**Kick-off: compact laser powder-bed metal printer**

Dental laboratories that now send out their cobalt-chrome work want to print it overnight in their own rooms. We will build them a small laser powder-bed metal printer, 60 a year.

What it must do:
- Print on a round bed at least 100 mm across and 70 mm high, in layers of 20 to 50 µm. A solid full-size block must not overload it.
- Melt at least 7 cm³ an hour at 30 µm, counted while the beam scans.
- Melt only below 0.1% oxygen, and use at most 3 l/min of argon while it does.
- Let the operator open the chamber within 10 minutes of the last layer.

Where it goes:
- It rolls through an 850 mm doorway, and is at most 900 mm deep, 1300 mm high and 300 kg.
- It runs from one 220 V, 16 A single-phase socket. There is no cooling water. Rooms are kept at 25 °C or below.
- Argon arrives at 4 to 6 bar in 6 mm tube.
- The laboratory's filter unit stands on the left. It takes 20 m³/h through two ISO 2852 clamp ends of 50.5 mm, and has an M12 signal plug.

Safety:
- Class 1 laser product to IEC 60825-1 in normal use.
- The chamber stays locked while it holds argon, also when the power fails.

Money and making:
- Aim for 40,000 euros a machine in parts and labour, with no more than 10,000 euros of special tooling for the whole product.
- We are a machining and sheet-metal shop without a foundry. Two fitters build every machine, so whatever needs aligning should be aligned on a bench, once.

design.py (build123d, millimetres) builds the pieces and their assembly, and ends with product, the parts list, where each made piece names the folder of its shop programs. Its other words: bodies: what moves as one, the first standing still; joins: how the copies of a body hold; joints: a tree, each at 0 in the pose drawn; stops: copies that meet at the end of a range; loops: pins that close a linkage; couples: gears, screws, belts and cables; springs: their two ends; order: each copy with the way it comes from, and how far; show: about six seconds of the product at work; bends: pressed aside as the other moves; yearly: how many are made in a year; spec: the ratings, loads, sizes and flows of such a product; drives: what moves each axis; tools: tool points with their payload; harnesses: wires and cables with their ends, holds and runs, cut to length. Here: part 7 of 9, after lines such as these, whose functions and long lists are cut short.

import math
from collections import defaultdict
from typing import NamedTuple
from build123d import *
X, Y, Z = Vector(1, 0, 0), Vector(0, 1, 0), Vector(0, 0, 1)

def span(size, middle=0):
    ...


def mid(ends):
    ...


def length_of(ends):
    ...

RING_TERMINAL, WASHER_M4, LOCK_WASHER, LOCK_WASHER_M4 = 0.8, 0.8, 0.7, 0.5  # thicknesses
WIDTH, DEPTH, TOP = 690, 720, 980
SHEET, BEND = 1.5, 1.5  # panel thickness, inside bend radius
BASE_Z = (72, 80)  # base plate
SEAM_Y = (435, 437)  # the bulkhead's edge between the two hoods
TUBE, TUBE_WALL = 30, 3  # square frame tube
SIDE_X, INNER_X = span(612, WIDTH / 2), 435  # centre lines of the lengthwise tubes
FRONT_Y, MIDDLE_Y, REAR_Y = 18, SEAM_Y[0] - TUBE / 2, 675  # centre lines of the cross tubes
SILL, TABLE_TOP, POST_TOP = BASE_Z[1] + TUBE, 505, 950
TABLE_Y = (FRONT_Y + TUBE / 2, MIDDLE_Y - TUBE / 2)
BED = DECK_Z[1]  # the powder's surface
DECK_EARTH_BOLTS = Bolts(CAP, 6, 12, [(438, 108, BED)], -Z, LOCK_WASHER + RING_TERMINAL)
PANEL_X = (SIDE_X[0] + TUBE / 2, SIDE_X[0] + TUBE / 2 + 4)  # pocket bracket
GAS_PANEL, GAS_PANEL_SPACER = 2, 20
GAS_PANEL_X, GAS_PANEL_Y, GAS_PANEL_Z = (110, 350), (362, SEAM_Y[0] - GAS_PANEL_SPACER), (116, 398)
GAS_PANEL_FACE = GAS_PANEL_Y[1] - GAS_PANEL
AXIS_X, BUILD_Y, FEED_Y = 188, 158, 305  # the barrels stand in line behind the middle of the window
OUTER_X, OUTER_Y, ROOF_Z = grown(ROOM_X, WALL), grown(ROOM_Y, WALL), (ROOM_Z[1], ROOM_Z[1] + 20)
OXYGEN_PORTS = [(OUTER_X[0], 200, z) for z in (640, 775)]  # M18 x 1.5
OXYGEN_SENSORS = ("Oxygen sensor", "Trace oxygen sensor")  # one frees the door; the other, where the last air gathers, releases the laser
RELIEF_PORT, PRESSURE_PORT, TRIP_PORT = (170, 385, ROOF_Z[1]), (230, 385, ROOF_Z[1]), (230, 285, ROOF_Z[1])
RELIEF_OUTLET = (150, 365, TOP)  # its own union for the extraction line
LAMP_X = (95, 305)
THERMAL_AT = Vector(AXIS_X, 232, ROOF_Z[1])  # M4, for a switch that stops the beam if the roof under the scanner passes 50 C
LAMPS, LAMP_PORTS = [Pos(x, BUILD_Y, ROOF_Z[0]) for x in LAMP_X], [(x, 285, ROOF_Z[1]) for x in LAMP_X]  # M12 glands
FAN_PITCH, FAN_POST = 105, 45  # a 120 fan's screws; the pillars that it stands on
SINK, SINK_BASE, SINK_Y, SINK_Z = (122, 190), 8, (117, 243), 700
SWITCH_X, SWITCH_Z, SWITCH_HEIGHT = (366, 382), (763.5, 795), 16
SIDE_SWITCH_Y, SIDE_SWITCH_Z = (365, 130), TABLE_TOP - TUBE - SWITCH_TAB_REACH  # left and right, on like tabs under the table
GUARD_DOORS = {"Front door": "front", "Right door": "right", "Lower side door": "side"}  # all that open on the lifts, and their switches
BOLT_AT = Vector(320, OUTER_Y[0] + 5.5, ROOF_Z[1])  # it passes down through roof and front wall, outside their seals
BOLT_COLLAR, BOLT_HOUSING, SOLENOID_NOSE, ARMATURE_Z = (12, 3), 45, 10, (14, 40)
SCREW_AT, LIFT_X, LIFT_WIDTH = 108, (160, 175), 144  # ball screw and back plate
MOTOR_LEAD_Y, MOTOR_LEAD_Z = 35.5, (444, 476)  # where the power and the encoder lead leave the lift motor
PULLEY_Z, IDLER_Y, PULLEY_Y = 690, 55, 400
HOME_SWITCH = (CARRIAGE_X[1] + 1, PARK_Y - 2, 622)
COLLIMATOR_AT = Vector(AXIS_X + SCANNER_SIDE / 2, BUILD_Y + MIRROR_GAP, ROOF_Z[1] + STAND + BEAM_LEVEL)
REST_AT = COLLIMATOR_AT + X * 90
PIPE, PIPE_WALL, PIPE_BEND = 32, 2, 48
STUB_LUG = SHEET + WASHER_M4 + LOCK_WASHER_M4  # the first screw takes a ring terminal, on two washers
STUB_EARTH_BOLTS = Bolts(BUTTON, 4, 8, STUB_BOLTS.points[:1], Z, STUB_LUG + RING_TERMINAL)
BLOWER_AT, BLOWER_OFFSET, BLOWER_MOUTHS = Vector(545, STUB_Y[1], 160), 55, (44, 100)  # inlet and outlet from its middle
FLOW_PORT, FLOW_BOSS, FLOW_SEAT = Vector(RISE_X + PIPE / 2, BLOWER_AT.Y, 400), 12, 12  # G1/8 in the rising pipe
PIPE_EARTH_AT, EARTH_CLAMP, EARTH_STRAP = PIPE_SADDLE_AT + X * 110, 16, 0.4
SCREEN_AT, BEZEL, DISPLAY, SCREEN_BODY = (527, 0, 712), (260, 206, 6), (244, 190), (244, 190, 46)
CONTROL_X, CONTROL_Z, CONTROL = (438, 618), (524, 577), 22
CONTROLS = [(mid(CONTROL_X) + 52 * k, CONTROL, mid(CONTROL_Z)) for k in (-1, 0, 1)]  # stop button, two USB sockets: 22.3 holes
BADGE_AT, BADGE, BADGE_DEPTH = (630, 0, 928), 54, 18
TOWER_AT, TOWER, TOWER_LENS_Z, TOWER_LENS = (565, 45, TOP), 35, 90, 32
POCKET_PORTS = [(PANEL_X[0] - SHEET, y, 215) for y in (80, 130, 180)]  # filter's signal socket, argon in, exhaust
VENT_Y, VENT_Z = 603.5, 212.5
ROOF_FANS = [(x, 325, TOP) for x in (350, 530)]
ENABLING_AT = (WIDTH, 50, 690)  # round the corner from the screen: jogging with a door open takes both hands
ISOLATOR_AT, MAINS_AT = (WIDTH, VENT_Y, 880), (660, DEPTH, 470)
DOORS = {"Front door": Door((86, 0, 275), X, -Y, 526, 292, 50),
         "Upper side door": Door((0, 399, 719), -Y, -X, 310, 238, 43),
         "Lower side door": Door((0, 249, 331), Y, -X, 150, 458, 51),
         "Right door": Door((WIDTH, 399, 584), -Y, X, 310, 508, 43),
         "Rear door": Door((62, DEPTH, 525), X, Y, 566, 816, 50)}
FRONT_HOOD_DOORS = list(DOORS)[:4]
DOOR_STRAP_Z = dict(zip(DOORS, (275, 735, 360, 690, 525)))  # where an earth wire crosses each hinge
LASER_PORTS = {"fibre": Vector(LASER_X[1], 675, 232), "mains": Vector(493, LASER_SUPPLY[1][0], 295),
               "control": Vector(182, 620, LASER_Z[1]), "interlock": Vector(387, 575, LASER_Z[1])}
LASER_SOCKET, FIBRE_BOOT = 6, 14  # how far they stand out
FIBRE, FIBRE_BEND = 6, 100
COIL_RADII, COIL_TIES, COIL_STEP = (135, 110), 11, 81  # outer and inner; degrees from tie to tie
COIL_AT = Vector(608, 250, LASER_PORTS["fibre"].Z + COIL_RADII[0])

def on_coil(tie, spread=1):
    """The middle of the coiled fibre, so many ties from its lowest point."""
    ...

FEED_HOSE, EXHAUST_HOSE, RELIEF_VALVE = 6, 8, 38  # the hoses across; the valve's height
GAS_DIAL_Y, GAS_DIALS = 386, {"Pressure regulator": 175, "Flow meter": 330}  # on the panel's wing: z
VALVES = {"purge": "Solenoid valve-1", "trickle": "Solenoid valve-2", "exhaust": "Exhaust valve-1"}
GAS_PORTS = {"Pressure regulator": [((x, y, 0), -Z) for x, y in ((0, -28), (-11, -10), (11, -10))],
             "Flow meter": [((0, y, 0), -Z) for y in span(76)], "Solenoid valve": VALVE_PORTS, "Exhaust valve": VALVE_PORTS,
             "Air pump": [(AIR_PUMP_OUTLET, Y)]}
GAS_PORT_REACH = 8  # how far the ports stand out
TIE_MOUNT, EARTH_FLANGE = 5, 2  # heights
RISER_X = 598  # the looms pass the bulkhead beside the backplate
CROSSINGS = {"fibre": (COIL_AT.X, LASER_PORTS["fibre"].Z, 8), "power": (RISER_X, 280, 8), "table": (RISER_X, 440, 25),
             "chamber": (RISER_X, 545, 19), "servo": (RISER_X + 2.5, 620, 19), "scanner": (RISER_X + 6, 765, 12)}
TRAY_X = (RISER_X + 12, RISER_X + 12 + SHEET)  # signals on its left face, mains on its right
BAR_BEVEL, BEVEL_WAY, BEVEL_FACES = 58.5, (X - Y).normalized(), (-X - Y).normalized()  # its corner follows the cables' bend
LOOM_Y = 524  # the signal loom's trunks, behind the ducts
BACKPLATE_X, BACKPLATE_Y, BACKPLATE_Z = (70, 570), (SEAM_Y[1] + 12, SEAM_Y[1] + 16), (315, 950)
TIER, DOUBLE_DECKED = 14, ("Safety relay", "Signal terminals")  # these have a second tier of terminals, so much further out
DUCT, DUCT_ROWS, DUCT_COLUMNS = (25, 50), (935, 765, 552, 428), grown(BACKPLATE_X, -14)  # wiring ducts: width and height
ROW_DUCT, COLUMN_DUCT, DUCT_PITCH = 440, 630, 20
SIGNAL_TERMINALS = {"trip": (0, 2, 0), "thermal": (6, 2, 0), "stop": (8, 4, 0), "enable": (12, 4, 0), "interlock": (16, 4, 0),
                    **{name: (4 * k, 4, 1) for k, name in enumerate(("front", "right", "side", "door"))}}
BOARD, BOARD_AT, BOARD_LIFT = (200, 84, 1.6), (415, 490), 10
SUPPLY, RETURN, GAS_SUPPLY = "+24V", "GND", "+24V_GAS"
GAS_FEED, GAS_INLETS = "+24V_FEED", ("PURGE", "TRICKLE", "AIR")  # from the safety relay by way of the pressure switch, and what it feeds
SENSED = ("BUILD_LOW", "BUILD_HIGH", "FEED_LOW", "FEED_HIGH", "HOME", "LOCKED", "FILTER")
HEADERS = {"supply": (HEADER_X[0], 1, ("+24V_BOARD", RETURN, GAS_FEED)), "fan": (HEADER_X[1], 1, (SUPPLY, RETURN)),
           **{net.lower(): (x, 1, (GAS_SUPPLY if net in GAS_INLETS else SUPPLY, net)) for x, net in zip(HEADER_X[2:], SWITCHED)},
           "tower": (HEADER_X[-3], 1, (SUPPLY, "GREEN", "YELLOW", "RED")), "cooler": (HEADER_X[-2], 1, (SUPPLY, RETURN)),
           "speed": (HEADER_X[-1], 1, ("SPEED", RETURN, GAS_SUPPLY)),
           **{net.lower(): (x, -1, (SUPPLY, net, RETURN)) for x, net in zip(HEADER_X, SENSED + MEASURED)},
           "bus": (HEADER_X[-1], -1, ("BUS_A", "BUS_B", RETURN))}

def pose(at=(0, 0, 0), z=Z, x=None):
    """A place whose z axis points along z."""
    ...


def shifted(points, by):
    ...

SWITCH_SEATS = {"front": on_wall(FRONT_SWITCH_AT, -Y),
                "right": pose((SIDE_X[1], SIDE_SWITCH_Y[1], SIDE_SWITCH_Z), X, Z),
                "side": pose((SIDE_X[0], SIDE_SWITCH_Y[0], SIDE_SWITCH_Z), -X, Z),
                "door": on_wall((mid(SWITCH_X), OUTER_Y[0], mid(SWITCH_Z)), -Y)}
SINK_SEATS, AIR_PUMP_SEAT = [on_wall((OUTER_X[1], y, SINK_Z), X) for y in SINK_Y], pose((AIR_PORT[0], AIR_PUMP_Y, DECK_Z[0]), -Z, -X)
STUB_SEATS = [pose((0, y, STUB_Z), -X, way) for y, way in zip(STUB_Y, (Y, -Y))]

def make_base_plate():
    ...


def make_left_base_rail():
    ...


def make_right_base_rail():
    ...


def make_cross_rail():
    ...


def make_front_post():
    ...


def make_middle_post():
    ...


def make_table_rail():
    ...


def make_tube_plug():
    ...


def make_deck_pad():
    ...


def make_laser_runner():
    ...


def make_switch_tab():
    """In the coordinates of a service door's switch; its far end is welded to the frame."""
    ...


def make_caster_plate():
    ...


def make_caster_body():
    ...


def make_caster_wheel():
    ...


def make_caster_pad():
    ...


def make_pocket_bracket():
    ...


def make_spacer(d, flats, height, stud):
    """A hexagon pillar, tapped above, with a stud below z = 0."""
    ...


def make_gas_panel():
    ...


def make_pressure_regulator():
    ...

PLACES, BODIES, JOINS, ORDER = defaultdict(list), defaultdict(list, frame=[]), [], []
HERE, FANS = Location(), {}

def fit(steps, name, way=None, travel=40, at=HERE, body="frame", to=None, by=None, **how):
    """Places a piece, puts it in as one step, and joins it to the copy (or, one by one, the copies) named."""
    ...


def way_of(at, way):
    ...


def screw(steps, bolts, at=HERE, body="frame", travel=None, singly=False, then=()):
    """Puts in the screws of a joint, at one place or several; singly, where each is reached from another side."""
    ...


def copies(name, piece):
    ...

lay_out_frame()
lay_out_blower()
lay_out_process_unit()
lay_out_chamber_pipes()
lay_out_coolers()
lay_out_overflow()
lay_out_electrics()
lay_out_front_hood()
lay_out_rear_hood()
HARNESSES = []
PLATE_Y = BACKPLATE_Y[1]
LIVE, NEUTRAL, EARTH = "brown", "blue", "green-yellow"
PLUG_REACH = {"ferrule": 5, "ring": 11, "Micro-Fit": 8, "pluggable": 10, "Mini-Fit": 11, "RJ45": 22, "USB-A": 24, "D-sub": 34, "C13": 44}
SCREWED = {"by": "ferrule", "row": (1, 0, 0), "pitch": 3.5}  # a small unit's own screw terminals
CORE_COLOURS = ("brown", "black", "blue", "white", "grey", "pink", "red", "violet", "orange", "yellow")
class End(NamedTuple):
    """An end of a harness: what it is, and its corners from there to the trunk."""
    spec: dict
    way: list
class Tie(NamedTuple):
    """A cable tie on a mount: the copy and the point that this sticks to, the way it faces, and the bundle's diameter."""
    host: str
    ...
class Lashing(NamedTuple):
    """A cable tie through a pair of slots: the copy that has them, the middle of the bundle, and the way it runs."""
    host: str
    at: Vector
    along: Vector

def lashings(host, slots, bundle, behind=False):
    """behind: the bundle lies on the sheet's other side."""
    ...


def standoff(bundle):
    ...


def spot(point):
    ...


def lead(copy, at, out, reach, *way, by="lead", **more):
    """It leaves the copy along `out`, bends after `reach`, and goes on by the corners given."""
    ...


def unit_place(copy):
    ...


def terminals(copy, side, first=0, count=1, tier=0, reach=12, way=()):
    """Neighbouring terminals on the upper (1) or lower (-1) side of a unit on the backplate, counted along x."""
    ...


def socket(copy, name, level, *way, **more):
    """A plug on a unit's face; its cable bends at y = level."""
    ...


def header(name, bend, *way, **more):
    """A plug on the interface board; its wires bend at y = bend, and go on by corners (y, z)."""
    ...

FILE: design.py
def into_duct(end, depth):
    """Leads an end through the nearest slot of the nearest row duct, to the trunk that lies so far off the plate."""
    x, y, z = end.way[-1]
    row = min(DUCT_ROWS, key=lambda level: abs(level - z))
    slot = mid(BACKPLATE_X) + DUCT_PITCH * round((x - mid(BACKPLATE_X)) / DUCT_PITCH)
    mouth = (slot, y, row + math.copysign(DUCT[0] / 2 + 2, z - row))
    return End(end.spec, [*end.way, mouth, (slot, PLATE_Y + depth, row)])


def duct_round(run):
    """The duct that carries a long run for most of its way, if any."""
    legs = [(math.dist(a, b), (Vector(a) + Vector(b)) / 2) for a, b in zip(run, run[1:])]
    for name, length in (("Row duct", ROW_DUCT), ("Column duct", COLUMN_DUCT)):
        for k, seat in enumerate(PLACES[name], 1):
            local = [(leg, Plane(seat).to_local_coords(middle)) for leg, middle in legs]
            inside = sum(leg for leg, p in local if abs(p.X) < length / 2 + DUCT[0] and abs(p.Y) < 1 and 0 < p.Z < DUCT[1])
            if inside > max(80, 0.7 * sum(leg for leg, _ in legs)):
                return {"in": f"{name}-{k}"}
    return {}


def network(ways, marks, ends):
    """The neighbours of each corner, once the ways are joined where they meet and cut back to their last branch."""
    corners, links = sorted({spot(p) for way in ways for p in way} | set(marks)), defaultdict(set)
    for a, b in ((spot(a), spot(b)) for way in ways for a, b in zip(way, way[1:])):
        between = sorted((p for p in corners if math.dist(a, p) + math.dist(p, b) < math.dist(a, b) + 1e-4), key=lambda p: math.dist(a, p))
        for p, q in zip(between, between[1:]):
            links[p].add(q)
            links[q].add(p)
    while spare := [p for p in links if len(links[p]) == 1 and p not in ends]:
        links[links.pop(spare[0]).pop()].remove(spare[0])
    return links


def free_length(corners):
    """The length of a springy run, which rounds its corners as far as their legs allow."""
    legs = [Vector(b) - Vector(a) for a, b in zip(corners, corners[1:])]
    room = [leg.length / (1 if k in (0, len(legs) - 1) else 2) for k, leg in enumerate(legs)]
    turns = [(min(*room[k:k + 2], 70), math.radians(a.get_angle(b))) for k, (a, b) in enumerate(zip(legs, legs[1:]))]
    taut = sum(leg.length for leg in legs) - sum(t * (2 - turn / math.tan(turn / 2)) for t, turn in turns)
    return math.ceil(taut + 0.5) if turns else round(taut + 0.2, 1)


def groups_in(steps):
    return [group for step in steps if "group" in step for group in (step, *groups_in(step["steps"]))]


def add_steps(host, steps, at_once=False):
    """Small fixings go onto a unit while it is aside (at_once: before anything else does), and onto the frame while it is bare."""
    groups = groups_in(ORDER)
    for group in groups:
        for k, step in enumerate(group["steps"], 1):
            if host in step.get("put", ()):
                turn = k if at_once else len(group["steps"])
                group["steps"][turn:turn] = steps
                return
    bare = ORDER.index(groups[0])
    ORDER[bare:bare] = steps


def stick_on(tie, along):
    steps = []
    mount, = fit(steps, "Tie mount", tie.out, 12, pose(tie.foot, tie.out, along), to=tie.host, by="glue")
    add_steps(tie.host, steps)
    return mount


def harness(name, after, ends, trunks=(), ties=(), glands=(), wires=(), cables=(), springy=False):
    """Led along the ends' ways and the trunks, with a breakout where three meet.
    Wires and thin cables are dressed by hand; thick cables and hoses are springy."""
    names, tied = {spot(end.way[0]): key for key, end in ends.items()}, {spot(tie.at): tie for tie in ties}
    gripped = {spot((unit_place(gland)[1] * Pos(0, 0, 12)).position): gland for gland in glands}
    links, holds, runs = network([*trunks, *(end.way for end in ends.values())], tied | gripped, names), {}, []
    for p in [p for p in links if len(links[p]) > 2 and p not in names or p in tied | gripped]:
        ways = [(Vector(q) - Vector(p)).normalized() for q in sorted(links[p])]
        along = max((a - b for a in ways for b in ways), key=lambda way: way.length).normalized()
        grip = {"by": gripped[p]} if p in gripped else {}
        if isinstance(tied.get(p), Lashing):
            along, grip = tied[p].along, {"tie": tied[p].host}
        elif p in tied:
            along = max((way for way in (X, Y, Z) if not way.dot(tied[p].out)), key=lambda way: abs(way.dot(along)))
            grip = {"tie": stick_on(tied[p], along)}
        names[p] = f"{'hold' if grip else 'fork'}{len(holds) + 1}"
        holds[names[p]] = {**grip, "at": p, "along": spot(along)}
    for start in names:
        for step in sorted(links[start]):
            run = [start, step]
            while run[-1] not in names:
                run += links[run[-1]] - {run[-2]}
            bends = [p for a, p, b in zip(run, run[1:], run[2:]) if math.dist(a, p) + math.dist(p, b) > math.dist(a, b) + 1e-4]
            if start < run[-1] and springy:
                runs.append([names[start], free_length([start, *bends, run[-1]]), *bends, names[run[-1]]])
            elif start < run[-1]:
                runs.append({"via": [names[start], 0, *bends, names[run[-1]]], "dressed": True, **duct_round(run)})
    HARNESSES.append({"name": name, "after": after, "ends": {key: end.spec for key, end in ends.items()}, "holds": holds, "runs": runs,
                      "wires": list(wires), "cables": list(cables)})


def cable(start, end, mm2, amps, nets, screened=False, colours=CORE_COLOURS, shift=0):
    """Pin to like pin, or to the pin so many further on."""
    return {"kind": f"{len(nets)}x{mm2} {'screened ' * screened}cable", "from": start, "to": end,
            "cores": [[net, str(pin), str(pin + shift), EARTH if net == "PE" else colour, 0 if net == "PE" else amps]
                      for pin, (net, colour) in enumerate(zip(nets, colours), 1)]}


def mains_cable(start, end, mm2, amps, live, neutral):
    return cable(start, end, mm2, amps, (live, neutral, "PE"), colours=(LIVE, NEUTRAL, EARTH))


def ready_made(kind, d, start="a", end="b"):
    return {"kind": kind, "d": d, "from": start, "to": end}


def link(name, after, what, a, b, *corners, **how):
    """One cable or hose between two ends."""
    harness(name, after, {"a": a, "b": b}, [[a.way[-1], *corners, b.way[-1]]], cables=[what], **how)


def chain(net, size, amps, *pins):
    return [[net, a, b, size, amps] for a, b in zip(pins, pins[1:])]


def channels(loop, start="OUT", end="IN"):
    """The four nets of a two-channel contact in a safety loop."""
    return [f"{loop}{k}_{side}" for k in (1, 2) for side in (start, end)]


SAFETY_LOOPS = {"safe": ["stop"], "jog": ["enable"], "guard": list(GUARD_DOORS.values()), "chamber": ["door"]}  # switches in series
COMPUTER_SUPPLY, CONTACTS = "+24V_COMPUTER", {"thermal": ("BEAM1_OUT", "BEAM1_COOL"), "trip": ("+24V_SAFE3", GAS_FEED)}  # a switch's nets
for title, members in SAFETY_LOOPS.items():
    stages = ["OUT", *(member.upper() for member in members[:-1]), "IN"]
    CONTACTS |= {member: channels(title.upper(), *stages[k:k + 2]) for k, member in enumerate(members)}


def duct_trunks(column, depth):
    y = PLATE_Y + depth
    return [[(DUCT_COLUMNS[column], y, z) for z in DUCT_ROWS], *[[(x, y, z) for x in DUCT_COLUMNS] for z in DUCT_ROWS]]


def wire_mains():
    groups = {"feed": ("Terminal strip-1", 1, 17, 3), "laser": ("Terminal strip-1", 1, 13, 3), "blower": ("Terminal strip-1", 1, 8, 3),
              "n1": ("Terminal strip-1", 1, 1, 3), "n2": ("Terminal strip-1", 1, 4, 4),  # each bridged
              "pe1": ("Earth terminals-1", 1, 1, 3), "pe2": ("Earth terminals-1", 1, 4, 3), "pe3": ("Earth terminals-1", 1, 7, 3),
              "main_in": ("Main breaker-1", 1, 0, 2), "main_out": ("Main breaker-1", -1, 0, 2),
              "filter_in": ("Mains filter-1", 1, 0, 3), "filter_out": ("Mains filter-1", 1, 5, 2),
              "control": ("Control supply-1", -1, 1, 3), "scanner": ("Scanner supply-1", -1, 1, 3)}
    for side, name in ((1, "in"), (-1, "out")):
        groups |= {f"f{k}_{name}": (f"Branch breaker-{k}", side) for k in range(1, 6)}
        groups |= {f"k{k}_{name}": (f"Contactor-{k}", side, 0, 2) for k in (1, 2)}
    groups |= {f"drive{k}": (f"Servo drive-{k}", 1, 0, 3) for k in (1, 2, 3)}
    big, small = ({colour: f"{mm2} mm2 {colour}" for colour in (LIVE, NEUTRAL, EARTH)} for mm2 in (2.5, 1.5))
    wires = [*chain("L1", big[LIVE], 12, "feed.1", "main_in.1"), *chain("N1", big[NEUTRAL], 12, "feed.2", "main_in.2"),
             *chain("L2", big[LIVE], 12, "main_out.1", "filter_in.1"), *chain("N2", big[NEUTRAL], 12, "main_out.2", "filter_in.2"),
             *chain("L", big[LIVE], 12, "filter_out.1", "k1_in.1"), *chain("L", big[LIVE], 1, "k1_in.1", "f5_in.1"),
             *chain("N", big[NEUTRAL], 12, "filter_out.2", "n1.1"), *chain("N", big[NEUTRAL], 11, "n1.2", "k1_in.2"),
             *chain("L_F5", small[LIVE], 1, "f5_out.1", "control.1"), *chain("N", small[NEUTRAL], 1, "n1.3", "control.2"),
             *chain("L_K1", big[LIVE], 11, "k1_out.1", "k2_out.1"), *chain("N_K1", big[NEUTRAL], 11, "k1_out.2", "k2_out.2"),
             *chain("L_SAFE", big[LIVE], 11, "k2_in.1", *(f"f{k}_in.1" for k in (4, 3, 2, 1))),
             *chain("N_SAFE", big[NEUTRAL], 8.5, "k2_in.2", "n2.1"),
             *chain("PE", big[EARTH], 0, "feed.3", "pe1.1"), *chain("PE", big[EARTH], 0, "pe1.2", "filter_in.3")]
    branches = ((5.5, "n2.2", ["laser"]), (2.5, "k2_in.2", ["drive3", "drive2", "drive1"]), (2, "n2.3", ["blower"]), (0.6, "n2.4", ["scanner"]))
    for k, (amps, neutral, loads) in enumerate(branches, 1):
        wires += [*chain(f"L_F{k}", small[LIVE], amps, f"f{k}_out.1", *(f"{load}.1" for load in loads)),
                  *chain("N_SAFE", small[NEUTRAL], amps, neutral, *(f"{load}.2" for load in loads))]
    for pin, load in zip(("pe1.3", "pe2.1", "pe2.2", "pe2.3", "pe3.1", "pe3.2", "pe3.3"),
                         ("scanner", "control", "drive3", "drive2", "drive1", "blower", "laser")):
        wires += chain("PE", small[EARTH], 0, pin, f"{load}.3")
    harness("Mains wiring", "@backplate", {key: into_duct(terminals(*group), 16) for key, group in groups.items()}, duct_trunks(1, 16),
            wires=wires)


def wire_control():
    relay, protector = "Safety relay-1", "Circuit protector-1"
    groups = {"supply": ("Control supply-1", 1, 0, 2), "second": ("Control supply-1", 1, 3, 2), "scanner": ("Scanner supply-1", 1, 1, 3),
              "protector": (protector, 1, 0, 2), "branches": (protector, 1, 2, 5), "earth": ("Earth terminals-1", 1),
              "minus": ("Signal terminals-1", 1, 2, 4),  # the computer's plus, and three that are bridged
              **{name: ("Signal terminals-1", 1, *strip) for name, strip in SIGNAL_TERMINALS.items()},
              **{f"{name}_in": (relay, 1, 4 * (k % 2), 4, k // 2) for k, name in enumerate(SAFETY_LOOPS)},
              "beam": (relay, -1, 0, 4), "relay": (relay, -1, 4, 4),  # its supply, then the loop that checks the contactors
              "torque": (relay, -1, 0, 4, 1), "power": (relay, -1, 4, 3, 1),
              "controller": ("Motion controller-1", 1, 0, 2), "card": ("Scan card-1", 1, 0, 2, 0, 8)}
    for k in (1, 2):
        groups |= {f"k{k}_upper": (f"Contactor-{k}", 1, 3, 2), f"k{k}_lower": (f"Contactor-{k}", -1, 3, 2),  # mirror contact, coil
                   f"mirror{k}": (f"Mirror driver-{k}", 1, 0, 3)}
    ends = {key: terminals(*group) for key, group in groups.items()} | {"board": header("supply", PLATE_Y + 42, keyed="coding tab")}
    plugs = {name: ("Motion controller-1", name, 80, 24) for name in ("reset", "guard")}
    plugs |= {f"drive{k}": (f"Servo drive-{k}", "safety", 185, 18) for k in (1, 2, 3)}
    for key, (unit, name, level, rise) in plugs.items():
        plug = socket(unit, name, PLATE_Y + level)
        ends[key] = End(plug.spec, [*plug.way, *shifted([(0, 0, rise), (0, 38 - level, rise - 5)], plug.way[-1])])

    plus, minus, signal = "0.75 mm2 red", "0.75 mm2 black", "0.5 mm2 blue"
    wires = [*chain("+24V_IN", "1.5 mm2 red", 7.2, "supply.1", "protector.1"), *chain(RETURN, "1.5 mm2 black", 6.8, "supply.2", "minus.2"),
             *chain(f"{RETURN}>PE", f"2.5 mm2 {EARTH}", 0, "second.1", "earth.1"),
             *chain(COMPUTER_SUPPLY, plus, 1.7, "branches.1", "minus.1"), *chain("+24V_CONTROL", plus, 0.6, "branches.2", "card.1", "controller.1"),
             *chain("+24V_RELAY", plus, 0.9, "branches.3", "relay.1"),
             *chain("+24V_DRIVES", plus, 0.9, "branches.4", "drive3.1", "drive2.1", "drive1.1"),
             *chain(HEADERS["supply"][2][0], plus, 3.1, "branches.5", "board.1"), *chain(RETURN, minus, 3.6, "minus.3", "board.2"),
             *chain(RETURN, minus, 1.5, "minus.4", "protector.2", "card.2", "controller.2", "drive3.2", "drive2.2", "drive1.2"),
             *chain(RETURN, minus, 0.4, "second.2", "relay.2", "k2_lower.2", "k1_lower.2"),
             *chain("CHECK_OUT", signal, 0.05, "relay.3", "k1_upper.1"), *chain("CHECK_MID", signal, 0.05, "k1_lower.1", "k2_lower.1"),
             *chain("CHECK_IN", signal, 0.05, "k2_upper.1", "reset.1"), *chain("RESET", signal, 0.05, "reset.2", "relay.4"),
             *chain(CONTACTS["trip"][0], plus, 0.45, "power.3", "trip.1"), *chain(GAS_FEED, plus, 0.45, "trip.2", "board.3"),
             *chain("BEAM1_OUT", signal, 0.05, "interlock.1", "thermal.1"), *chain("BEAM1_COOL", signal, 0.05, "thermal.2", "beam.1")]
    for pin, net in enumerate(channels("BEAM")[1:], 2):
        wires += chain(net, signal, 0.05, f"interlock.{pin}", f"beam.{pin}")
    for k in (1, 2):
        out, back = 2 * k - 1, 2 * k
        for name, switches in SAFETY_LOOPS.items():
            wires += chain(CONTACTS[switches[0]][out - 1], signal, 0.05, f"{name}_in.{out}", f"{switches[0]}.{out}")
            for switch, onward in zip(switches, [*(f"{other}.{out}" for other in switches[1:]), f"{name}_in.{back}"]):
                wires += chain(CONTACTS[switch][back - 1], signal, 0.05, f"{switch}.{back}", onward)
        # Pins 3 and 4 of a drive give it torque, pins 5 and 6 full speed.
        wires += [*chain(f"+24V_SAFE{k}", plus, 0.2, f"power.{k}", f"k{k}_upper.2"),
                  *chain(f"ALL_SHUT{k}", signal, 0.05, f"torque.{k}", f"guard.{k}", f"drive3.{k + 2}", *(f"drive{n}.{k + 4}" for n in (2, 1, 3))),
                  *chain(f"LIFTS_ON{k}", signal, 0.05, f"torque.{k + 2}", f"guard.{k + 2}", f"drive2.{k + 2}", f"drive1.{k + 2}")]
    for pin, (net, colour) in enumerate((("+15V", "orange"), ("0V_SCAN", "white"), ("-15V", "violet")), 1):
        wires += chain(net, f"0.75 mm2 {colour}", 3, f"scanner.{pin}", f"mirror2.{pin}", f"mirror1.{pin}")
    harness("Control wiring", "@backplate", {key: into_duct(end, 36) for key, end in ends.items()}, duct_trunks(0, 36), wires=wires)


def wire_servos():
    level, under = CROSSINGS["servo"][1], TABLE_TOP - TUBE
    (gather,), (riser,) = lashings("Cable bracket-1", "grommet", 19), lashings("Cable bracket-1", "riser", 12)
    corner, = lashings("Cable bar-1", "corner", 19)
    at_drives = [corner, *(lashings("Cable bar-1", "plugs", bundle)[k] for k, bundle in enumerate((16, 12)))]
    at_side = [*lashings("Cable bar-1", "side", 19), *lashings("Cable tray-1", "servo", 19), gather]
    ends, cables, ties, before = {}, [], [*at_drives, *at_side, riser], gather.at
    bow = [corner.at + BEVEL_WAY * step - BEVEL_FACES * 4 for step in span(64)]
    trunk = [at_drives[2].at, at_drives[1].at, bow[0], corner.at, bow[1], *(tie.at for tie in at_side)]
    for k, y in enumerate((BUILD_Y + MOTOR_LEAD_Y, FEED_Y + MOTOR_LEAD_Y), 1):
        ties.append(Tie("Table rail-2", (INNER_X, y, under), -Z, 12))
        for use, z in zip(("motor", "encoder"), MOTOR_LEAD_Z):
            ends[f"{use}{k}"] = lead(f"Lift motor-{k}", (AXIS_X + SCREW_AT + 9, y, z), X, 55, ties[-1].at, ties[-1].at + X * (20 + 35 * k),
                                     (RISER_X - 20, 255 + 15 * k, level - 10), before)
    pair = (525, riser.at.Y + 20, PULLEY_Z + 25.5)
    for use, x, reach in (("motor", OUTER_X[1] + 44, 66), ("encoder", OUTER_X[1] + 76, 58)):
        ends[f"{use}3"] = lead("Recoater motor-1", (x, PULLEY_Y - 9, pair[2]), -Y, reach, pair,
                               *[(riser.at.X, riser.at.Y, z) for z in (pair[2], level)], before)
    for k, tie in enumerate(at_drives, 1):
        for use, rise in (("motor", -4), ("encoder", 4)):
            way = [tie.at - BEVEL_WAY * 26 + Z * rise, tie.at] if tie is corner else [tie.at]
            ends[f"{use}_plug{k}"] = socket(f"Servo drive-{k}", use, way[0].Y, *way)
        brake = (f"BRAKE{k}+", f"BRAKE{k}-") if k < 3 else ()
        cables += [cable(f"motor_plug{k}", f"motor{k}", 0.5, 1.6, (f"U{k}", f"V{k}", f"W{k}", "PE", *brake), screened=True),
                   cable(f"encoder_plug{k}", f"encoder{k}", 0.14, 0.1,
                         [f"ENC{k}_{net}" for net in ("5V", "0V", "DATA+", "DATA-", "CELL+", "CELL-")], screened=True)]
    harness("Servo cables", "Cable bar-1", ends, [trunk], ties, cables=cables, springy=True)


def hood_plug(way, mate, *corners):
    """The front hood's loom parts from the machine's behind the right door. The contacts go into the housings once the leads are threaded."""
    at = Vector(SIDE_X[1], 150, TABLE_TOP + standoff(10))
    return End({"by": "Micro-Fit 2x8", "at": spot(at), "out": spot(way), "row": spot(X), "mates": f"{mate}.hood", "fitted_in_place": True},
               [at + way * PLUG_REACH["Micro-Fit"], at + way * 50, *corners])


def hood_cables(*far_ends):
    """From stop button, enabling switch, tower, badge and roof fans, or from what serves them, to their pins of the hood's plug."""
    cables, used = [], 0
    for end, nets in zip(far_ends, (CONTACTS["stop"], CONTACTS["enable"], *(HEADERS[name][2] for name in ("tower", "badge", "fan")))):
        cables.append(cable(end, "hood", 0.25, 0.5, nets, shift=used))
        used += len(nets)
    return cables


def fan_lead(name, at, out, reach, *way):
    """From the terminals in the side of a fan's frame; at and out are in the fan's coordinates."""
    seat = unit_place(FANS[name])[1]
    return lead(FANS[name], (seat * Pos(at + out * 59.5 - Z * 50)).position, way_of(seat, out), reach, *way,
                **SCREWED | {"row": spot(way_of(seat, Z.cross(out)))})


def wire_hood():
    stop_at, edge, level, fork = Vector(CONTROLS[0]) + Y * 42, 668, 595, (624, 56, 870)
    on_wall_ties = [Tie("Front hood-1", (x, SHEET, z), Y, 12) for x, z in ((520, level), (630, level), (edge, 640), (edge, 800))]
    on_roof = [Tie("Front roof-1", (495, y, TOP - SHEET), -Z, 5) for y in (195, 120)]
    wall, fans = on_wall_ties[0].at.Y, Vector(ROOF_FANS[1]) + Vector(-35, -82, -50)
    ends = {"hood": hood_plug(-Y, "Signal loom", (edge, wall, level)),
            "stop": lead("Stop switch-1", stop_at, Y, 30, (stop_at.X, stop_at.Y + 30, level), (stop_at.X, wall, level), **SCREWED),
            "enable": lead("Enabling switch-1", (edge, ENABLING_AT[1], ENABLING_AT[2] + 10.5), Z, 24, (edge, wall, 755), **SCREWED),
            "tower": lead("Tower base-1", Vector(TOWER_AT) + Z * 60, -Z, 110, fork),
            "badge": lead("Badge lamp-1", Vector(BADGE_AT) + Y * (BADGE_DEPTH + 13), Y, 25, fork, **SCREWED),
            "fan": fan_lead("roof fan 2", X * 35, Y, 22.5, on_roof[0].at + Y * 22, on_roof[1].at - Y * 30, fork),
            "far_fan": fan_lead("roof fan 1", X * -35, Y, 22.5, fans)}
    harness("Hood loom", "@roof fan 2", ends, [[(stop_at.X, wall, level), (edge, wall, level), (edge, wall, 835), fork]], on_wall_ties + on_roof,
            cables=[*hood_cables("stop", "enable", "tower", "badge", "fan"), cable("fan", "far_fan", 0.25, 0.25, HEADERS["fan"][2])])


def wire_signals():
    """From the interface board and the control terminals to table, chamber and console."""
    on_shelf = [lashings("Cable shelf-1", "signals", bundle)[k] for k, bundle in enumerate((9, 24, 24))]
    back, low, table, chamber = LOOM_Y, on_shelf[1].at.Z, CROSSINGS["table"][1], CROSSINGS["chamber"][1]
    under, post, roof_y, roof_z = TABLE_TOP - TUBE - standoff(15), SIDE_X[1] - TUBE / 2 - standoff(16), 335, ROOF_Z[1] + standoff(12)
    side, limits_x, limits_z, left, console_y = TABLE_TOP - TUBE / 2, 412, 310, PANEL_X[0] + standoff(5), 115
    on_panel = [Tie("Gas panel-1", (338, GAS_PANEL_FACE, z), -Y, 9) for z in (260, 330)]
    gas_x, gas_y, gas_z = on_panel[0].at.X, on_panel[0].at.Y, unit_place(VALVES["trickle"])[1].position.Z
    over_fans = [(OUTER_X[1] + SINK_BASE + FAN_POST + 30, y, SINK_Z + 85) for y in (SINK_Y[1] + 35, 305)]
    beside_plate = Tie("Bulkhead-1", (56, SEAM_Y[1], 500), Y, 5)
    margin = beside_plate.at
    screen, before_plug = Vector(SCREEN_AT) + Y * SCREEN_BODY[2], Tie("Table rail-1", (SIDE_X[1], 200, TABLE_TOP), Z, 10)
    behind_bolt = [(BOLT_AT.X, y, roof_z) for y in (135, roof_y)]
    field = {"fan": lead(FANS["side fan"], (50, 560, VENT_Z + 59.5), Z, 24, (90, back, low)),
             "speed": lead("Blower-1", BLOWER_AT + Vector(0, 60, 62), Z, table - BLOWER_AT.Z - 62 - 40, (RISER_X, 395, table - 40),
                           (RISER_X, MIDDLE_Y - 10, table)),
             "filter": lead("Filter socket-1", Vector(POCKET_PORTS[0]) + X * 14, X, 20, (86, 100, 260), (left, 115, 340), (left, 115, side),
                            by="solder"),
             "cooler": fan_lead("cooler fan 2", X * 35, -Y, 25.5, over_fans[1], (430, roof_y, roof_z)),
             "home": lead("Proximity switch-1", Vector(HOME_SWITCH) + X * 50, X, 60, (560, 395, chamber + 20),
                          (RISER_X, MIDDLE_Y - 10, chamber)),
             "pressure": lead("Pressure sensor-1", Vector(PRESSURE_PORT) + Z * 55, Z, 25, (PRESSURE_PORT[0], roof_y, ROOF_Z[1] + 80),
                              (PRESSURE_PORT[0], roof_y, roof_z)),
             "flow": lead("Flow sensor-1", FLOW_PORT + X * (FLOW_BOSS + 50), X, 58, (post, 225, side)),
             "bolt": lead("Bolt solenoid-1", BOLT_AT + Vector(0, 12.5, BOLT_HOUSING + 8), Y, 50, *behind_bolt),
             "locked": lead("Proximity switch-6", (PLACES["Proximity switch"][5] * Pos(0, 0, 50)).position, Y, 20, *behind_bolt)}
    for name, valve in VALVES.items():
        seat, reach = unit_place(valve)[1], 42 if name == "trickle" else 18
        at, out = (seat * Pos(0, 30, 26)).position, way_of(seat, Y)
        x, _, z = at + out * (reach + 18)
        field[name] = lead(valve, at, out, reach, (x, gas_y, z), (gas_x, gas_y, z), **SCREWED | {"row": spot(way_of(seat, X))})
    pump = (AIR_PUMP_SEAT * Pos(0, -34, 18)).position
    field["air"] = lead("Air pump-1", pump, -Y, 20, (left, pump.Y - 20, side), **SCREWED)
    for k, net in enumerate(SENSED[:4], 2):
        tail = (PLACES["Proximity switch"][k - 1] * Pos(0, 0, 50)).position
        field[net.lower()] = lead(f"Proximity switch-{k}", tail, X, limits_x - tail.X, (limits_x, tail.Y, limits_z))
    for k, (name, (x, y, z)) in enumerate(zip(OXYGEN_SENSORS, OXYGEN_PORTS), 1):
        field[f"oxygen_{k}"] = lead(f"{name}-1", (x - 20, y - 11, z), -Y, 25, (x - 8, y - 45, z + 30))
    ends = field | {f"{name}_plug": header(name, back - 20, (back, BOARD_AT[1])) for name in (*field, "lamps", "badge", "tower")}
    cables = [cable(f"{name}_plug", name, 0.25, 0.5 if HEADERS[name][1] > 0 else 0.05, HEADERS[name][2]) for name in field]
    ends["far_cooler"] = fan_lead("cooler fan 1", X * 35, -Y, 25.5, over_fans[0])
    cables.append(cable("cooler", "far_cooler", 0.25, 0.25, HEADERS["cooler"][2]))
    for k, (x, y, top) in enumerate(LAMP_PORTS, 1):
        ends[f"lamp{k}"] = lead(f"Chamber lamp-{k}", (x, BUILD_Y + 78, ROOF_Z[0] - 9), Y, y - BUILD_Y - 78, (x, y, top + 60),
                                (x, roof_y, top + 60), (x, roof_y, roof_z), **SCREWED)
        cables.append(cable("lamps_plug", f"lamp{k}", 0.25, 0.17, HEADERS["lamps"][2]))
    switch_ways = {"front": (40, (post, 75, 450), (post, console_y, side)), "right": (40, (post, 75, 450)),
                   "side": (18, (70, 399, SIDE_SWITCH_Z + 12), (76, 410, under - 12), (100, MIDDLE_Y, under)),
                   "door": (53, *[(mid(SWITCH_X), y, roof_z) for y in (70, roof_y)])}
    for k, (name, seat) in enumerate(SWITCH_SEATS.items(), 1):
        ends[name] = lead(f"Door switch-{k}", (seat * Pos(0, length_of(SWITCH_Z) / 2, 3.2)).position, way_of(seat, Y), *switch_ways[name])
    ends |= {"hood": hood_plug(Y, "Hood loom", before_plug.at + Y * 35, (post, 285, side + 30), (post, 320, side)),
             "thermal": lead("Thermal switch-1", THERMAL_AT + Z * 14, Z, 25, *[(THERMAL_AT.X, y, roof_z) for y in (290, roof_y)]),
             "trip": lead("Pressure switch-1", Vector(TRIP_PORT) + Z * 55, Z, 25, (TRIP_PORT[0], roof_y, ROOF_Z[1] + 80)),
             "computer": lead("Panel computer-1", screen + Vector(post - screen.X, 0, -60), Y, console_y - screen.Y, by="pluggable 5.08 2",
                              row=spot(X)),
             "network": lead("Panel computer-1", screen + Vector(post - screen.X, 0, -35), Y, console_y - screen.Y, by="RJ45", row=spot(X)),
             "host": socket("Motion controller-1", "host", 570, (margin.X, 570, 677), margin + Z * 100, margin - Z * 60,
                            (margin.X, back, 380), (margin.X, back, low), (90, back, low))}
    for name, strip in {"computer": (2, 2, 0), **{name: SIGNAL_TERMINALS[name] for name in CONTACTS}}.items():
        ends[f"{name}_terminals"] = terminals("Signal terminals-1", -1, *strip, reach=44 - TIER * strip[2], way=[(back, low)])
    cables += [cable("computer_terminals", "computer", 0.75, 1.7, (COMPUTER_SUPPLY, RETURN)), ready_made("Cat6", 5, "host", "network")]
    cables += hood_cables("stop_terminals", "enable_terminals", "tower_plug", "badge_plug", "fan_plug")
    cables += [cable(f"{name}_terminals", name, 0.25, 0.45 if name == "trip" else 0.05, nets) for name, nets in CONTACTS.items() if name in ends]
    wall_x, wall_y = OXYGEN_PORTS[0][0] - 8, OXYGEN_PORTS[0][1] - 45
    trunks = [[(RISER_X, back, low), (RISER_X, back, chamber)], [(90, back, BOARD_AT[1]), (RISER_X, back, BOARD_AT[1])],
              [(90, back, low), on_shelf[0].at - X * 30, on_shelf[0].at + X * 30, (290, back, low), (RISER_X, back, low)],
              [(RISER_X, back, table), (RISER_X, MIDDLE_Y - 10, table), (540, MIDDLE_Y, under), (100, MIDDLE_Y, under),
               (left, 390, under), (left, 350, side), (left, 115, side)],
              [(gas_x, MIDDLE_Y, under), (gas_x, gas_y, GAS_PANEL_Z[1] + 15), (gas_x, gas_y, gas_z)],
              [(limits_x, MIDDLE_Y, under), (limits_x, MIDDLE_Y, limits_z), (limits_x, BUILD_Y, limits_z)],
              [(RISER_X, MIDDLE_Y - 10, table), (post, 385, table), (post, 320, side), (post, console_y, side),
               (post, console_y, screen.Z - 35), (post, 56, 745), (post, 56, 870)],
              [(RISER_X, back, chamber), (RISER_X, MIDDLE_Y - 10, chamber), (post, MIDDLE_Y, chamber + 35), (post, MIDDLE_Y, roof_z),
               (430, roof_y, roof_z), (LAMP_X[0], roof_y, roof_z), (wall_x, 300, roof_z), (wall_x, wall_y, roof_z), (wall_x, wall_y, BED)]]
    inner = SIDE_X[1] - TUBE / 2
    ties = [*[Tie("Cross rail-5", (x, MIDDLE_Y, TABLE_TOP - TUBE), -Z, 15) for x in (160, 290, 490)], *on_panel,
            *[Tie("Table rail-3", (PANEL_X[0], y, side), X, 5) for y in (150, 320)],
            *[Tie("Table rail-1", (inner, y, side), -X, 16) for y in (170, 266)],
            *[Tie("Middle post-2", (inner, MIDDLE_Y, z), -X, 16) for z in (660, 780)],
            *[Tie("Chamber roof-1", (x, roof_y, ROOF_Z[1]), Z, 12) for x in (135, 350)], before_plug,
            *[Tie("Chamber roof-1", (mid(SWITCH_X), y, ROOF_Z[1]), Z, 12) for y in (100, 255)],
            Tie("Chamber roof-1", (BOLT_AT.X, 240, ROOF_Z[1]), Z, 12),
            beside_plate, *on_shelf, *[Tie("Cable tray-1", (TRAY_X[0], y, z), -X, 14) for y, z in ((back, 345), (back, 400), (460, chamber))]]
    harness("Signal loom", "@backplate", ends, trunks, ties, ("Lamp gland-1", "Lamp gland-2"), cables=cables)

def wire_links():
    """Data between the units, and the scanner and the laser."""
    after, network_cable = "@backplate", ready_made("Cat6", 5)
    for name, a, b, level in (("Drive bus 1", ("Motion controller-1", "drives"), ("Servo drive-3", "in"), 668),
                              ("Drive bus 2", ("Servo drive-3", "out"), ("Servo drive-2", "in"), 668),
                              ("Drive bus 3", ("Servo drive-2", "out"), ("Servo drive-1", "in"), 668),
                              ("Scan data", ("Motion controller-1", "scan"), ("Scan card-1", "host"), 566)):
        link(name, after, network_cable, socket(*a, level), socket(*b, level))
    link("Board bus", after, cable("a", "b", 0.25, 0.05, HEADERS["bus"][2], screened=True), socket("Motion controller-1", "board", 565),
         header("bus", 565, keyed="coding tab"))
    ends, cables, level = {}, [], CROSSINGS["scanner"][1]
    for k, axis in enumerate("xy", 1):
        name = axis.upper()
        link(f"Mirror command {axis}", after,
             cable("a", "b", 0.14, 0.02, [f"{name}_{net}" for net in ("SET+", "SET-", "READY", "0V")], screened=True),
             socket("Scan card-1", axis, 548), socket(f"Mirror driver-{k}", "command", 548))
        for use, mm2, amps, nets in (("coil", 0.34, 1.5, ("COIL+", "COIL-")), ("detector", 0.14, 0.05, ("POS_A", "POS_B", "AGC", "COMMON"))):
            plug = socket(f"Mirror driver-{k}", use, 570)
            ends[f"{use}_plug{k}"] = End(plug.spec, [*plug.way, (plug.way[-1].X, 570, level)])
            # The last pin takes the screen's drain wire.
            cores = cable(f"{use}_plug{k}", f"{use}{k}", mm2, amps, [f"{name}_{net}" for net in (*nets, f"{use.upper()}_SCREEN")])
            cables.append(cores | {"kind": f"{len(nets)}x{mm2} screened twisted pair cable"})
    x_galvo, y_galvo = (seat.position for seat in PLACES["Galvanometer"])
    wall, high = SEAM_Y[0] - standoff(12), 938
    fork = (AXIS_X + 20, 330, high)
    for use, plug, step in (("coil", "JST XH 3", -3.5), ("detector", "JST PH 5", 3.5)):
        ends[f"{use}1"] = lead("Galvanometer-1", x_galvo + Vector(0, 11, 46 + step), Y, 60, fork, by=plug, row=spot(X), keyed="printed sleeve")
        ends[f"{use}2"] = lead("Galvanometer-2", y_galvo + Vector(-54, 0, step), -X, 60, (74, 250, high + step), fork, by=plug, row=spot(Y),
                               keyed="printed sleeve")
    on_tray, = lashings("Cable tray-1", "scanner", 12)
    trunk = [(BACKPLATE_X[0], 570, level), (on_tray.at.X, 570, level), (on_tray.at.X, 395, level), (RISER_X, wall, 850),
             (RISER_X, wall, high), (fork[0], wall, high), fork]
    ties = [Tie("Bulkhead-1", (x, SEAM_Y[0], z), -Y, 12) for x, z in ((RISER_X, 880), (450, high), (280, high))]
    harness("Scanner cables", after, ends, [trunk], [on_tray, *ties], cables=cables)

    on_lid = {name: LASER_PORTS[name] + Z * LASER_SOCKET for name in ("control", "interlock")}
    link("Laser control", after, cable("a", "b", 0.14, 0.05, ("ENABLE", "GATE", "SET_POWER", "SET_0V", "ALARM", "COMMON"), screened=True),
         socket("Scan card-1", "laser", on_lid["control"].Y), lead("Fibre laser-1", on_lid["control"], Z, 100, by="D-sub 25", row=spot(X)))
    link("Laser interlock", after, cable("a", "b", 0.25, 0.05, channels("BEAM")),
         terminals("Signal terminals-1", -1, *SIGNAL_TERMINALS["interlock"], 30),
         lead("Fibre laser-1", on_lid["interlock"], Z, 37, by="pluggable 3.81 4", row=spot(X)))
    for k, (x, _, z) in enumerate(CONTROLS[1:], 1):
        link(f"USB lead {k}", "Panel nut-1", {**ready_made("USB cable", 4), "amps": 0.5}, lead(f"USB socket-{k}", (x, CONTROL + 28, z), Y, 46),
             lead("Panel computer-1", (x, SCREEN_BODY[2], SCREEN_AT[2] - 67), Y, 50, by="USB-A", row=spot(X)))


def lay_fibre():
    """Round over the air duct, through the bulkhead, round the tray and up to the collimator."""
    start, end, cut = LASER_PORTS["fibre"] + X * FIBRE_BOOT, COLLIMATOR_AT + X * 195, math.tan(math.pi / 8)
    spread, sweep = 1 / math.cos(math.radians(COIL_STEP / 4)), 1.5 * FIBRE_BEND
    over_duct = shifted([(FIBRE_BEND, (cut - 1) * FIBRE_BEND), (FIBRE_BEND, -131), (COIL_AT.X - start.X, -190)], start)
    coil = [on_coil(k + step, more) for k in range(COIL_TIES) for step, more in ((0, 1), (0.25, spread), (0.75, spread))][:-2]
    link("Delivery fibre", "Fibre plug-1", ready_made("armoured fibre", FIBRE), lead("Fibre laser-1", start, X, cut * FIBRE_BEND),
         lead("Fibre plug-1", end, X, cut * sweep), *over_duct, *coil, coil[-1] + Z * 15, coil[-1] + Vector(-25, 0, 130),
         end + Vector(sweep, 0, (cut - 1) * sweep), ties=[lashings("Fibre tray-1", k, FIBRE)[0] for k in range(COIL_TIES)], springy=True)


def wire_power():
    def to_isolator(name, side, nets, start, *corners, **how):
        """The jacket ends at the last corner: live and neutral go on to the switch, and the earth, which is longer, to a stud."""
        strip, poles_at = Vector(corners[-1]), Vector(ISOLATOR_AT) - X * 30 + side * 22.5
        stud = earth_stud("Rear hood-1", (WIDTH - SHEET, strip.Y + 10 * side.Y, poles_at.Z + 80), -X, -Z)
        ends = {"a": start, "strip": End({"by": "strip", "at": spot(strip), "along": spot(Z)}, [strip]),
                "poles": lead("Isolator-1", poles_at, side, 45, strip + Z * 20, strip, by="ferrule", row=spot(X), pitch=15),
                "earth": End(stud.spec, [*stud.way, strip + Z * 20, strip])}
        cores = zip((*nets, "PE"), (LIVE, NEUTRAL, EARTH), (12, 12, 0), ("poles.1", "poles.2", "earth.1"))
        harness(name, "@rear hood", ends, [[start.way[-1], *corners]], cables=[mains_cable("a", "strip", 2.5, 12, *nets)], springy=True,
                wires=[[net, f"strip.{k}", pin, f"2.5 mm2 {colour}", amps] for k, (net, colour, amps, pin) in enumerate(cores, 1)], **how)

    x, _, z = MAINS_AT
    corner = [Tie("Rear hood-1", (WIDTH - SHEET, 690, height), -X, 9) for height in (570, 675, 780)]
    riser, (feed,) = lashings("Cable tray-1", "mains", 9), lashings("Cable shelf-1", "feed", 9)
    to_isolator("Mains cord", Y, ("L0", "N0"), End({"by": "open", "at": (x, DEPTH + 60, z), "out": spot(-Y)}, [(x, DEPTH + 60, z)]),
                (x, 668, z), corner[0].at - Z * 40, corner[-1].at + Z * 25, ties=corner, glands=["Cable gland-1"])
    to_isolator("Mains feed", -Y, ("L1", "N1"), terminals("Terminal strip-1", -1, 17, 3, reach=64), feed.at,
                (riser[0].at.X, riser[0].at.Y, feed.at.Z), riser[0].at + Z * 25, ties=[*riser, feed])
    inlet, start = LASER_PORTS["mains"] - Y * LASER_SOCKET, terminals("Terminal strip-1", -1, 13, 3, reach=46)
    link("Laser mains", "@backplate", mains_cable("a", "b", 1.5, 5.5, "L_F1", "N_SAFE"), start,
         lead("Fibre laser-1", inlet, -Y, 50, by="C13", row=spot(X)), springy=True)
    (gather,), (x, level, _) = lashings("Cable shelf-1", "power", 8), CROSSINGS["power"]
    link("Blower mains", "@backplate", mains_cable("a", "b", 1.5, 2, "L_F3", "N_SAFE"), terminals("Terminal strip-1", -1, 8, 3, reach=65),
         lead("Blower-1", BLOWER_AT + Vector(0, 100, 62), Z, level - BLOWER_AT.Z - 62), gather.at, (x, gather.at.Y, level), (x, 400, level),
         ties=[gather], springy=True)


def earth_stud(host, foot, out, toward, reach=30, body="frame"):
    """A ring terminal under the lock washer and nut of a stud of its own; the wire leaves toward that way."""
    steps, face = [], Vector(foot) + out * EARTH_FLANGE
    stud, = fit(steps, "Earth stud", out, 20, pose(foot, out), body, to=host, by="weld")
    fit(steps, "Lock washer", out, 20, pose(face + out * RING_TERMINAL, out), body)
    fit(steps, "Nut M6", out, 20, pose(face + out * (RING_TERMINAL + LOCK_WASHER), out), body)
    add_steps(host, steps, at_once=True)
    return lead(stud, face, toward, reach, by="ring M6", row=spot(out))


def wire_earths():
    """The rail earths the backplate; wires go on to the frame, from there to the deck and both hoods, and across each door's hinge.
    So that the fume line can't charge, the stubs and the return pipe have wires too; the other pipes are screwed to bare threads."""
    def bond(name, after, a, b, *corners, strands="", ties=()):
        harness(name, after, {"a": a, "b": b}, [[a.way[-1], *corners, b.way[-1]]], ties, springy=bool(strands),
                wires=chain("PE", f"2.5 mm2 {strands}{EARTH}", 0, "a.1", "b.1"))

    start, tie = terminals("Earth terminals-1", -1, reach=38), Tie("Bulkhead-1", (64, SEAM_Y[1], 200), Y, 4)
    bond("Frame earth", "@backplate", start, earth_stud("Base plate-1", (tie.at.X, 530, BASE_Z[1]), Z, -Y, 52),
         (tie.at.X, *tuple(start.way[-1])[1:]), tie.at + Z * 50, tie.at - Z * 70, ties=[tie])
    for hood, rail, x, wall, y in (("Front", "Right", SIDE_X[1], WIDTH - SHEET, 130), ("Rear", "Left", SIDE_X[0], SHEET, 475)):
        bond(f"{hood} hood earth", f"@{hood.lower()} hood", earth_stud(f"{rail} base rail-1", (x, y + 40, SILL), Z, -Y, 40),
             earth_stud(f"{hood} hood-1", (wall, y, 220), X if wall < x else -X, -Z))

    steps, (lug,) = [], DECK_EARTH_BOLTS.points
    fit(steps, "Lock washer", Z, at=Pos(lug) * Pos(0, 0, RING_TERMINAL))
    screw(steps, DECK_EARTH_BOLTS)
    add_steps("Deck-1", steps)
    bond("Deck earth", "@process unit", lead("Deck-1", lug, X, 45, by="ring M6", row=spot(Z)),
         earth_stud("Cross rail-4", (lug[0] + 52, FRONT_Y, TABLE_TOP), Z, Y, 50))

    for k, seat in enumerate(STUB_SEATS, 1):
        lug = (seat * Pos(STUB_EARTH_BOLTS.points[0]) * Pos(0, 0, -STUB_LUG)).position
        bond(f"Gas stub earth {k}", f"Lock washer M4-{k}", lead(f"Gas stub-{k}", lug, Z, 20, lug + Vector(3, 0, 48), by="ring M4", row=spot(X)),
             earth_stud("Front hood-1", (SHEET, lug.Y, lug.Z + 100), X, -Z))
    terminal = PIPE_EARTH_AT + Vector(0, (PIPE + EARTH_CLAMP) / 2, -EARTH_CLAMP / 2)
    bond("Return pipe earth", "Bottle stand-1", lead("Earthing clamp-1", terminal, -Z, 50, by="ferrule", row=spot(X)),
         earth_stud("Base plate-1", (terminal.X, terminal.Y + 50, BASE_Z[1]), Z, -Y))

    for name, level in DOOR_STRAP_Z.items():
        door, hood = DOORS[name], "Front" if name in FRONT_HOOD_DOORS else "Rear"
        edge = Vector(*door.at[:2], level) - door.out * SHEET
        bond(f"{name} earth", f"@{hood.lower()} hood", earth_stud(f"{hood} hood-1", edge - door.along * 18 + Z * 100, -door.out, -Z),
             earth_stud(f"{name}-1", edge + door.along * 30 - Z * 100, -door.out, Z, body=name.lower()),
             edge + door.along * 12 - door.out * 30, strands="flex ")


def lay_hoses():
    def hose(name, *way, d=FEED_HOSE, after="@backplate", ties=()):
        link(name, after, ready_made(f"PU hose {d}x{d - 2}", d), *way, ties=ties, springy=True)

    def port(copy, number, reach):
        name, seat = unit_place(copy)
        at, way = GAS_PORTS[name][number]
        return lead(copy, (seat * Pos(Vector(at) + way * GAS_PORT_REACH)).position, way_of(seat, way), reach, by="fitting")

    def union(copy, depth):
        at = unit_place(copy)[1].position + X * 20
        return lead(copy, at, X, depth - at.X, by="fitting")

    def fitting(copy, reach):
        _, seat = unit_place(copy)
        return lead(copy, (seat * Pos(0, 0, 22)).position, way_of(seat, Z), reach, by="fitting")

    def on_bulkhead(d, *places):
        return [Tie("Bulkhead-1", (x, SEAM_Y[0], z), -Y, d) for x, z in places]

    def on_floor(d, x, *levels):
        """The ties and corners of a hose that lies on the base, under the lower side door's sill."""
        ties = [Tie("Base plate-1", (x, y, BASE_Z[1]), Z, d) for y in levels]
        return ties, [ties[0].at - Y * 45, ties[-1].at + Y * 25]

    regulator, purge, trickle = "Pressure regulator-1", VALVES["purge"], VALVES["trickle"]
    (ties, way), inlet = on_floor(FEED_HOSE, 105, 175, 315), port(regulator, 0, 30)
    hose("Argon inlet", union("Bulkhead union-1", way[0].X), inlet, *way, (inlet.way[-1].X, GAS_DIAL_Y, way[0].Z), after="@port pocket", ties=ties)
    ties, way = on_floor(EXHAUST_HOSE, 130, 225, 310)
    hose("Exhaust outlet", union("Exhaust union-2", way[0].X), port(VALVES["exhaust"], 1, 70), *way, d=EXHAUST_HOSE,
         after="@port pocket", ties=ties)
    hose("Argon to trickle valve", port(regulator, 1, 32), port(trickle, 0, 40))
    hose("Argon to purge valve", port(regulator, 2, 50), port(purge, 0, 99))
    hose("Argon to flow meter", port(trickle, 1, 17), port("Flow meter-1", 0, 15))
    valve = port(purge, 1, 15)
    tie = Tie("Gas panel-1", (valve.way[0].X, GAS_PANEL_FACE, GAS_PANEL_Z[1] - 12), -Y, FEED_HOSE)
    hose("Purge line", valve, fitting("Tube fitting-1", 45), tie.at - Z * 25, tie.at + Z * 35, ties=[tie])
    hose("Air line", port("Air pump-1", 0, 38), fitting("Tube fitting-2", 32))

    start, roof = Tie("Gas panel-1", (272, GAS_PANEL_FACE, 362), -Y, FEED_HOSE), Tie("Chamber roof-1", (355, 280, ROOF_Z[1]), Z, FEED_HOSE)
    table = [Tie("Cross rail-5", (x, MIDDLE_Y + 5, TABLE_TOP), Z, FEED_HOSE) for x in (375, 440)]
    wall = on_bulkhead(FEED_HOSE, *[(500, z) for z in (590, 700, 810)])
    rest, run = Tie("Collimator rest-1", REST_AT + Vector(-8, 16, -34), -X, FEED_HOSE), table[0].at
    edge = Tie("Cross rail-5", (315, TABLE_Y[1], TABLE_TOP - TUBE + 6), -Y, FEED_HOSE)
    past_table = [(edge.at.X, edge.at.Y, z) for z in (start.at.Z, run.Z)]
    hose("Window gas line", port("Flow meter-1", 1, 108), fitting("Tube fitting-3", 35), start.at - X * 14, start.at + X * 10, *past_table,
         run - X * 15, (wall[0].at.X, run.Y, run.Z), wall[0].at - Z * 30, wall[-1].at + Z * 80, (400, 370, 880), roof.at + Y * 25,
         roof.at - Y * 20, rest.at + Y * 20, rest.at - Y * 25, ties=[start, edge, *table, *wall, roof, rest])

    valve, table = port(VALVES["exhaust"], 0, 55), Tie("Cross rail-5", (530, TABLE_Y[1], TABLE_TOP - TUBE / 2), -Y, EXHAUST_HOSE)
    low, = on_bulkhead(EXHAUST_HOSE, (450, valve.way[0].Z))
    wall = on_bulkhead(EXHAUST_HOSE, *[(table.at.X, z) for z in (230, 360, 600, 700, 810)])
    above = on_bulkhead(EXHAUST_HOSE, *[(x, 912) for x in (460, 328, 195)])
    hose("Exhaust line", valve, fitting("Exhaust fitting-1", 67), low.at - X * 25, (table.at.X, low.at.Y, low.at.Z), wall[1].at + Z * 20,
         table.at - Z * 50, table.at + Z * 30, wall[2].at - Z * 25, (table.at.X, low.at.Y, above[0].at.Z), above[-1].at - X * 25,
         d=EXHAUST_HOSE, ties=[low, *wall, table, *above])
    hose("Relief line", lead("Relief valve-1", Vector(RELIEF_PORT) + Z * RELIEF_VALVE, Z, 25, by="fitting"),
         lead("Exhaust union-1", Vector(RELIEF_OUTLET) - Z * 20, -Z, 25, by="fitting"), d=EXHAUST_HOSE, after="@front hood")


wire_mains()
wire_control()
wire_servos()
wire_signals()
wire_hood()
wire_links()
lay_fibre()
wire_earths()
wire_power()
lay_hoses()

if __name__ == "__main__":
    assembly = Compound(children=[
        *copies("Base plate", make_base_plate()),  # Base plate
        *copies("Left base rail", make_left_base_rail()),  # Left base rail
        *copies("Right base rail", make_right_base_rail()),  # Right base rail
        *copies("Cross rail", make_cross_rail()),  # Cross rail
        *copies("Front post", make_front_post()),  # Front post
        *copies("Middle post", make_middle_post()),  # Middle post
        *copies("Table rail", make_table_rail()),  # Table rail
        *copies("Deck pad", make_deck_pad()),  # Deck pad
        *copies("Laser runner", make_laser_runner()),  # Laser runner
        *copies("Switch tab", make_switch_tab()),  # Switch tab
        *copies("Tube plug", make_tube_plug()),  # Tube plug
        *copies("Caster plate", make_caster_plate()),  # Caster plate
        *copies("Caster body", make_caster_body()),  # Caster body
        *copies("Caster pad", make_caster_pad()),  # Caster pad
        *copies("Caster wheel", make_caster_wheel()),  # Caster wheel
        *copies("Pocket bracket", make_pocket_bracket()),  # Pocket bracket
        *copies("Gas panel spacer", make_spacer(5, 8, GAS_PANEL_SPACER, 10)),  # Gas panel spacer
        *copies("Gas panel", make_gas_panel()),  # Gas panel
        *copies("Pressure regulator", make_pressure_regulator()),  # Pressure regulator
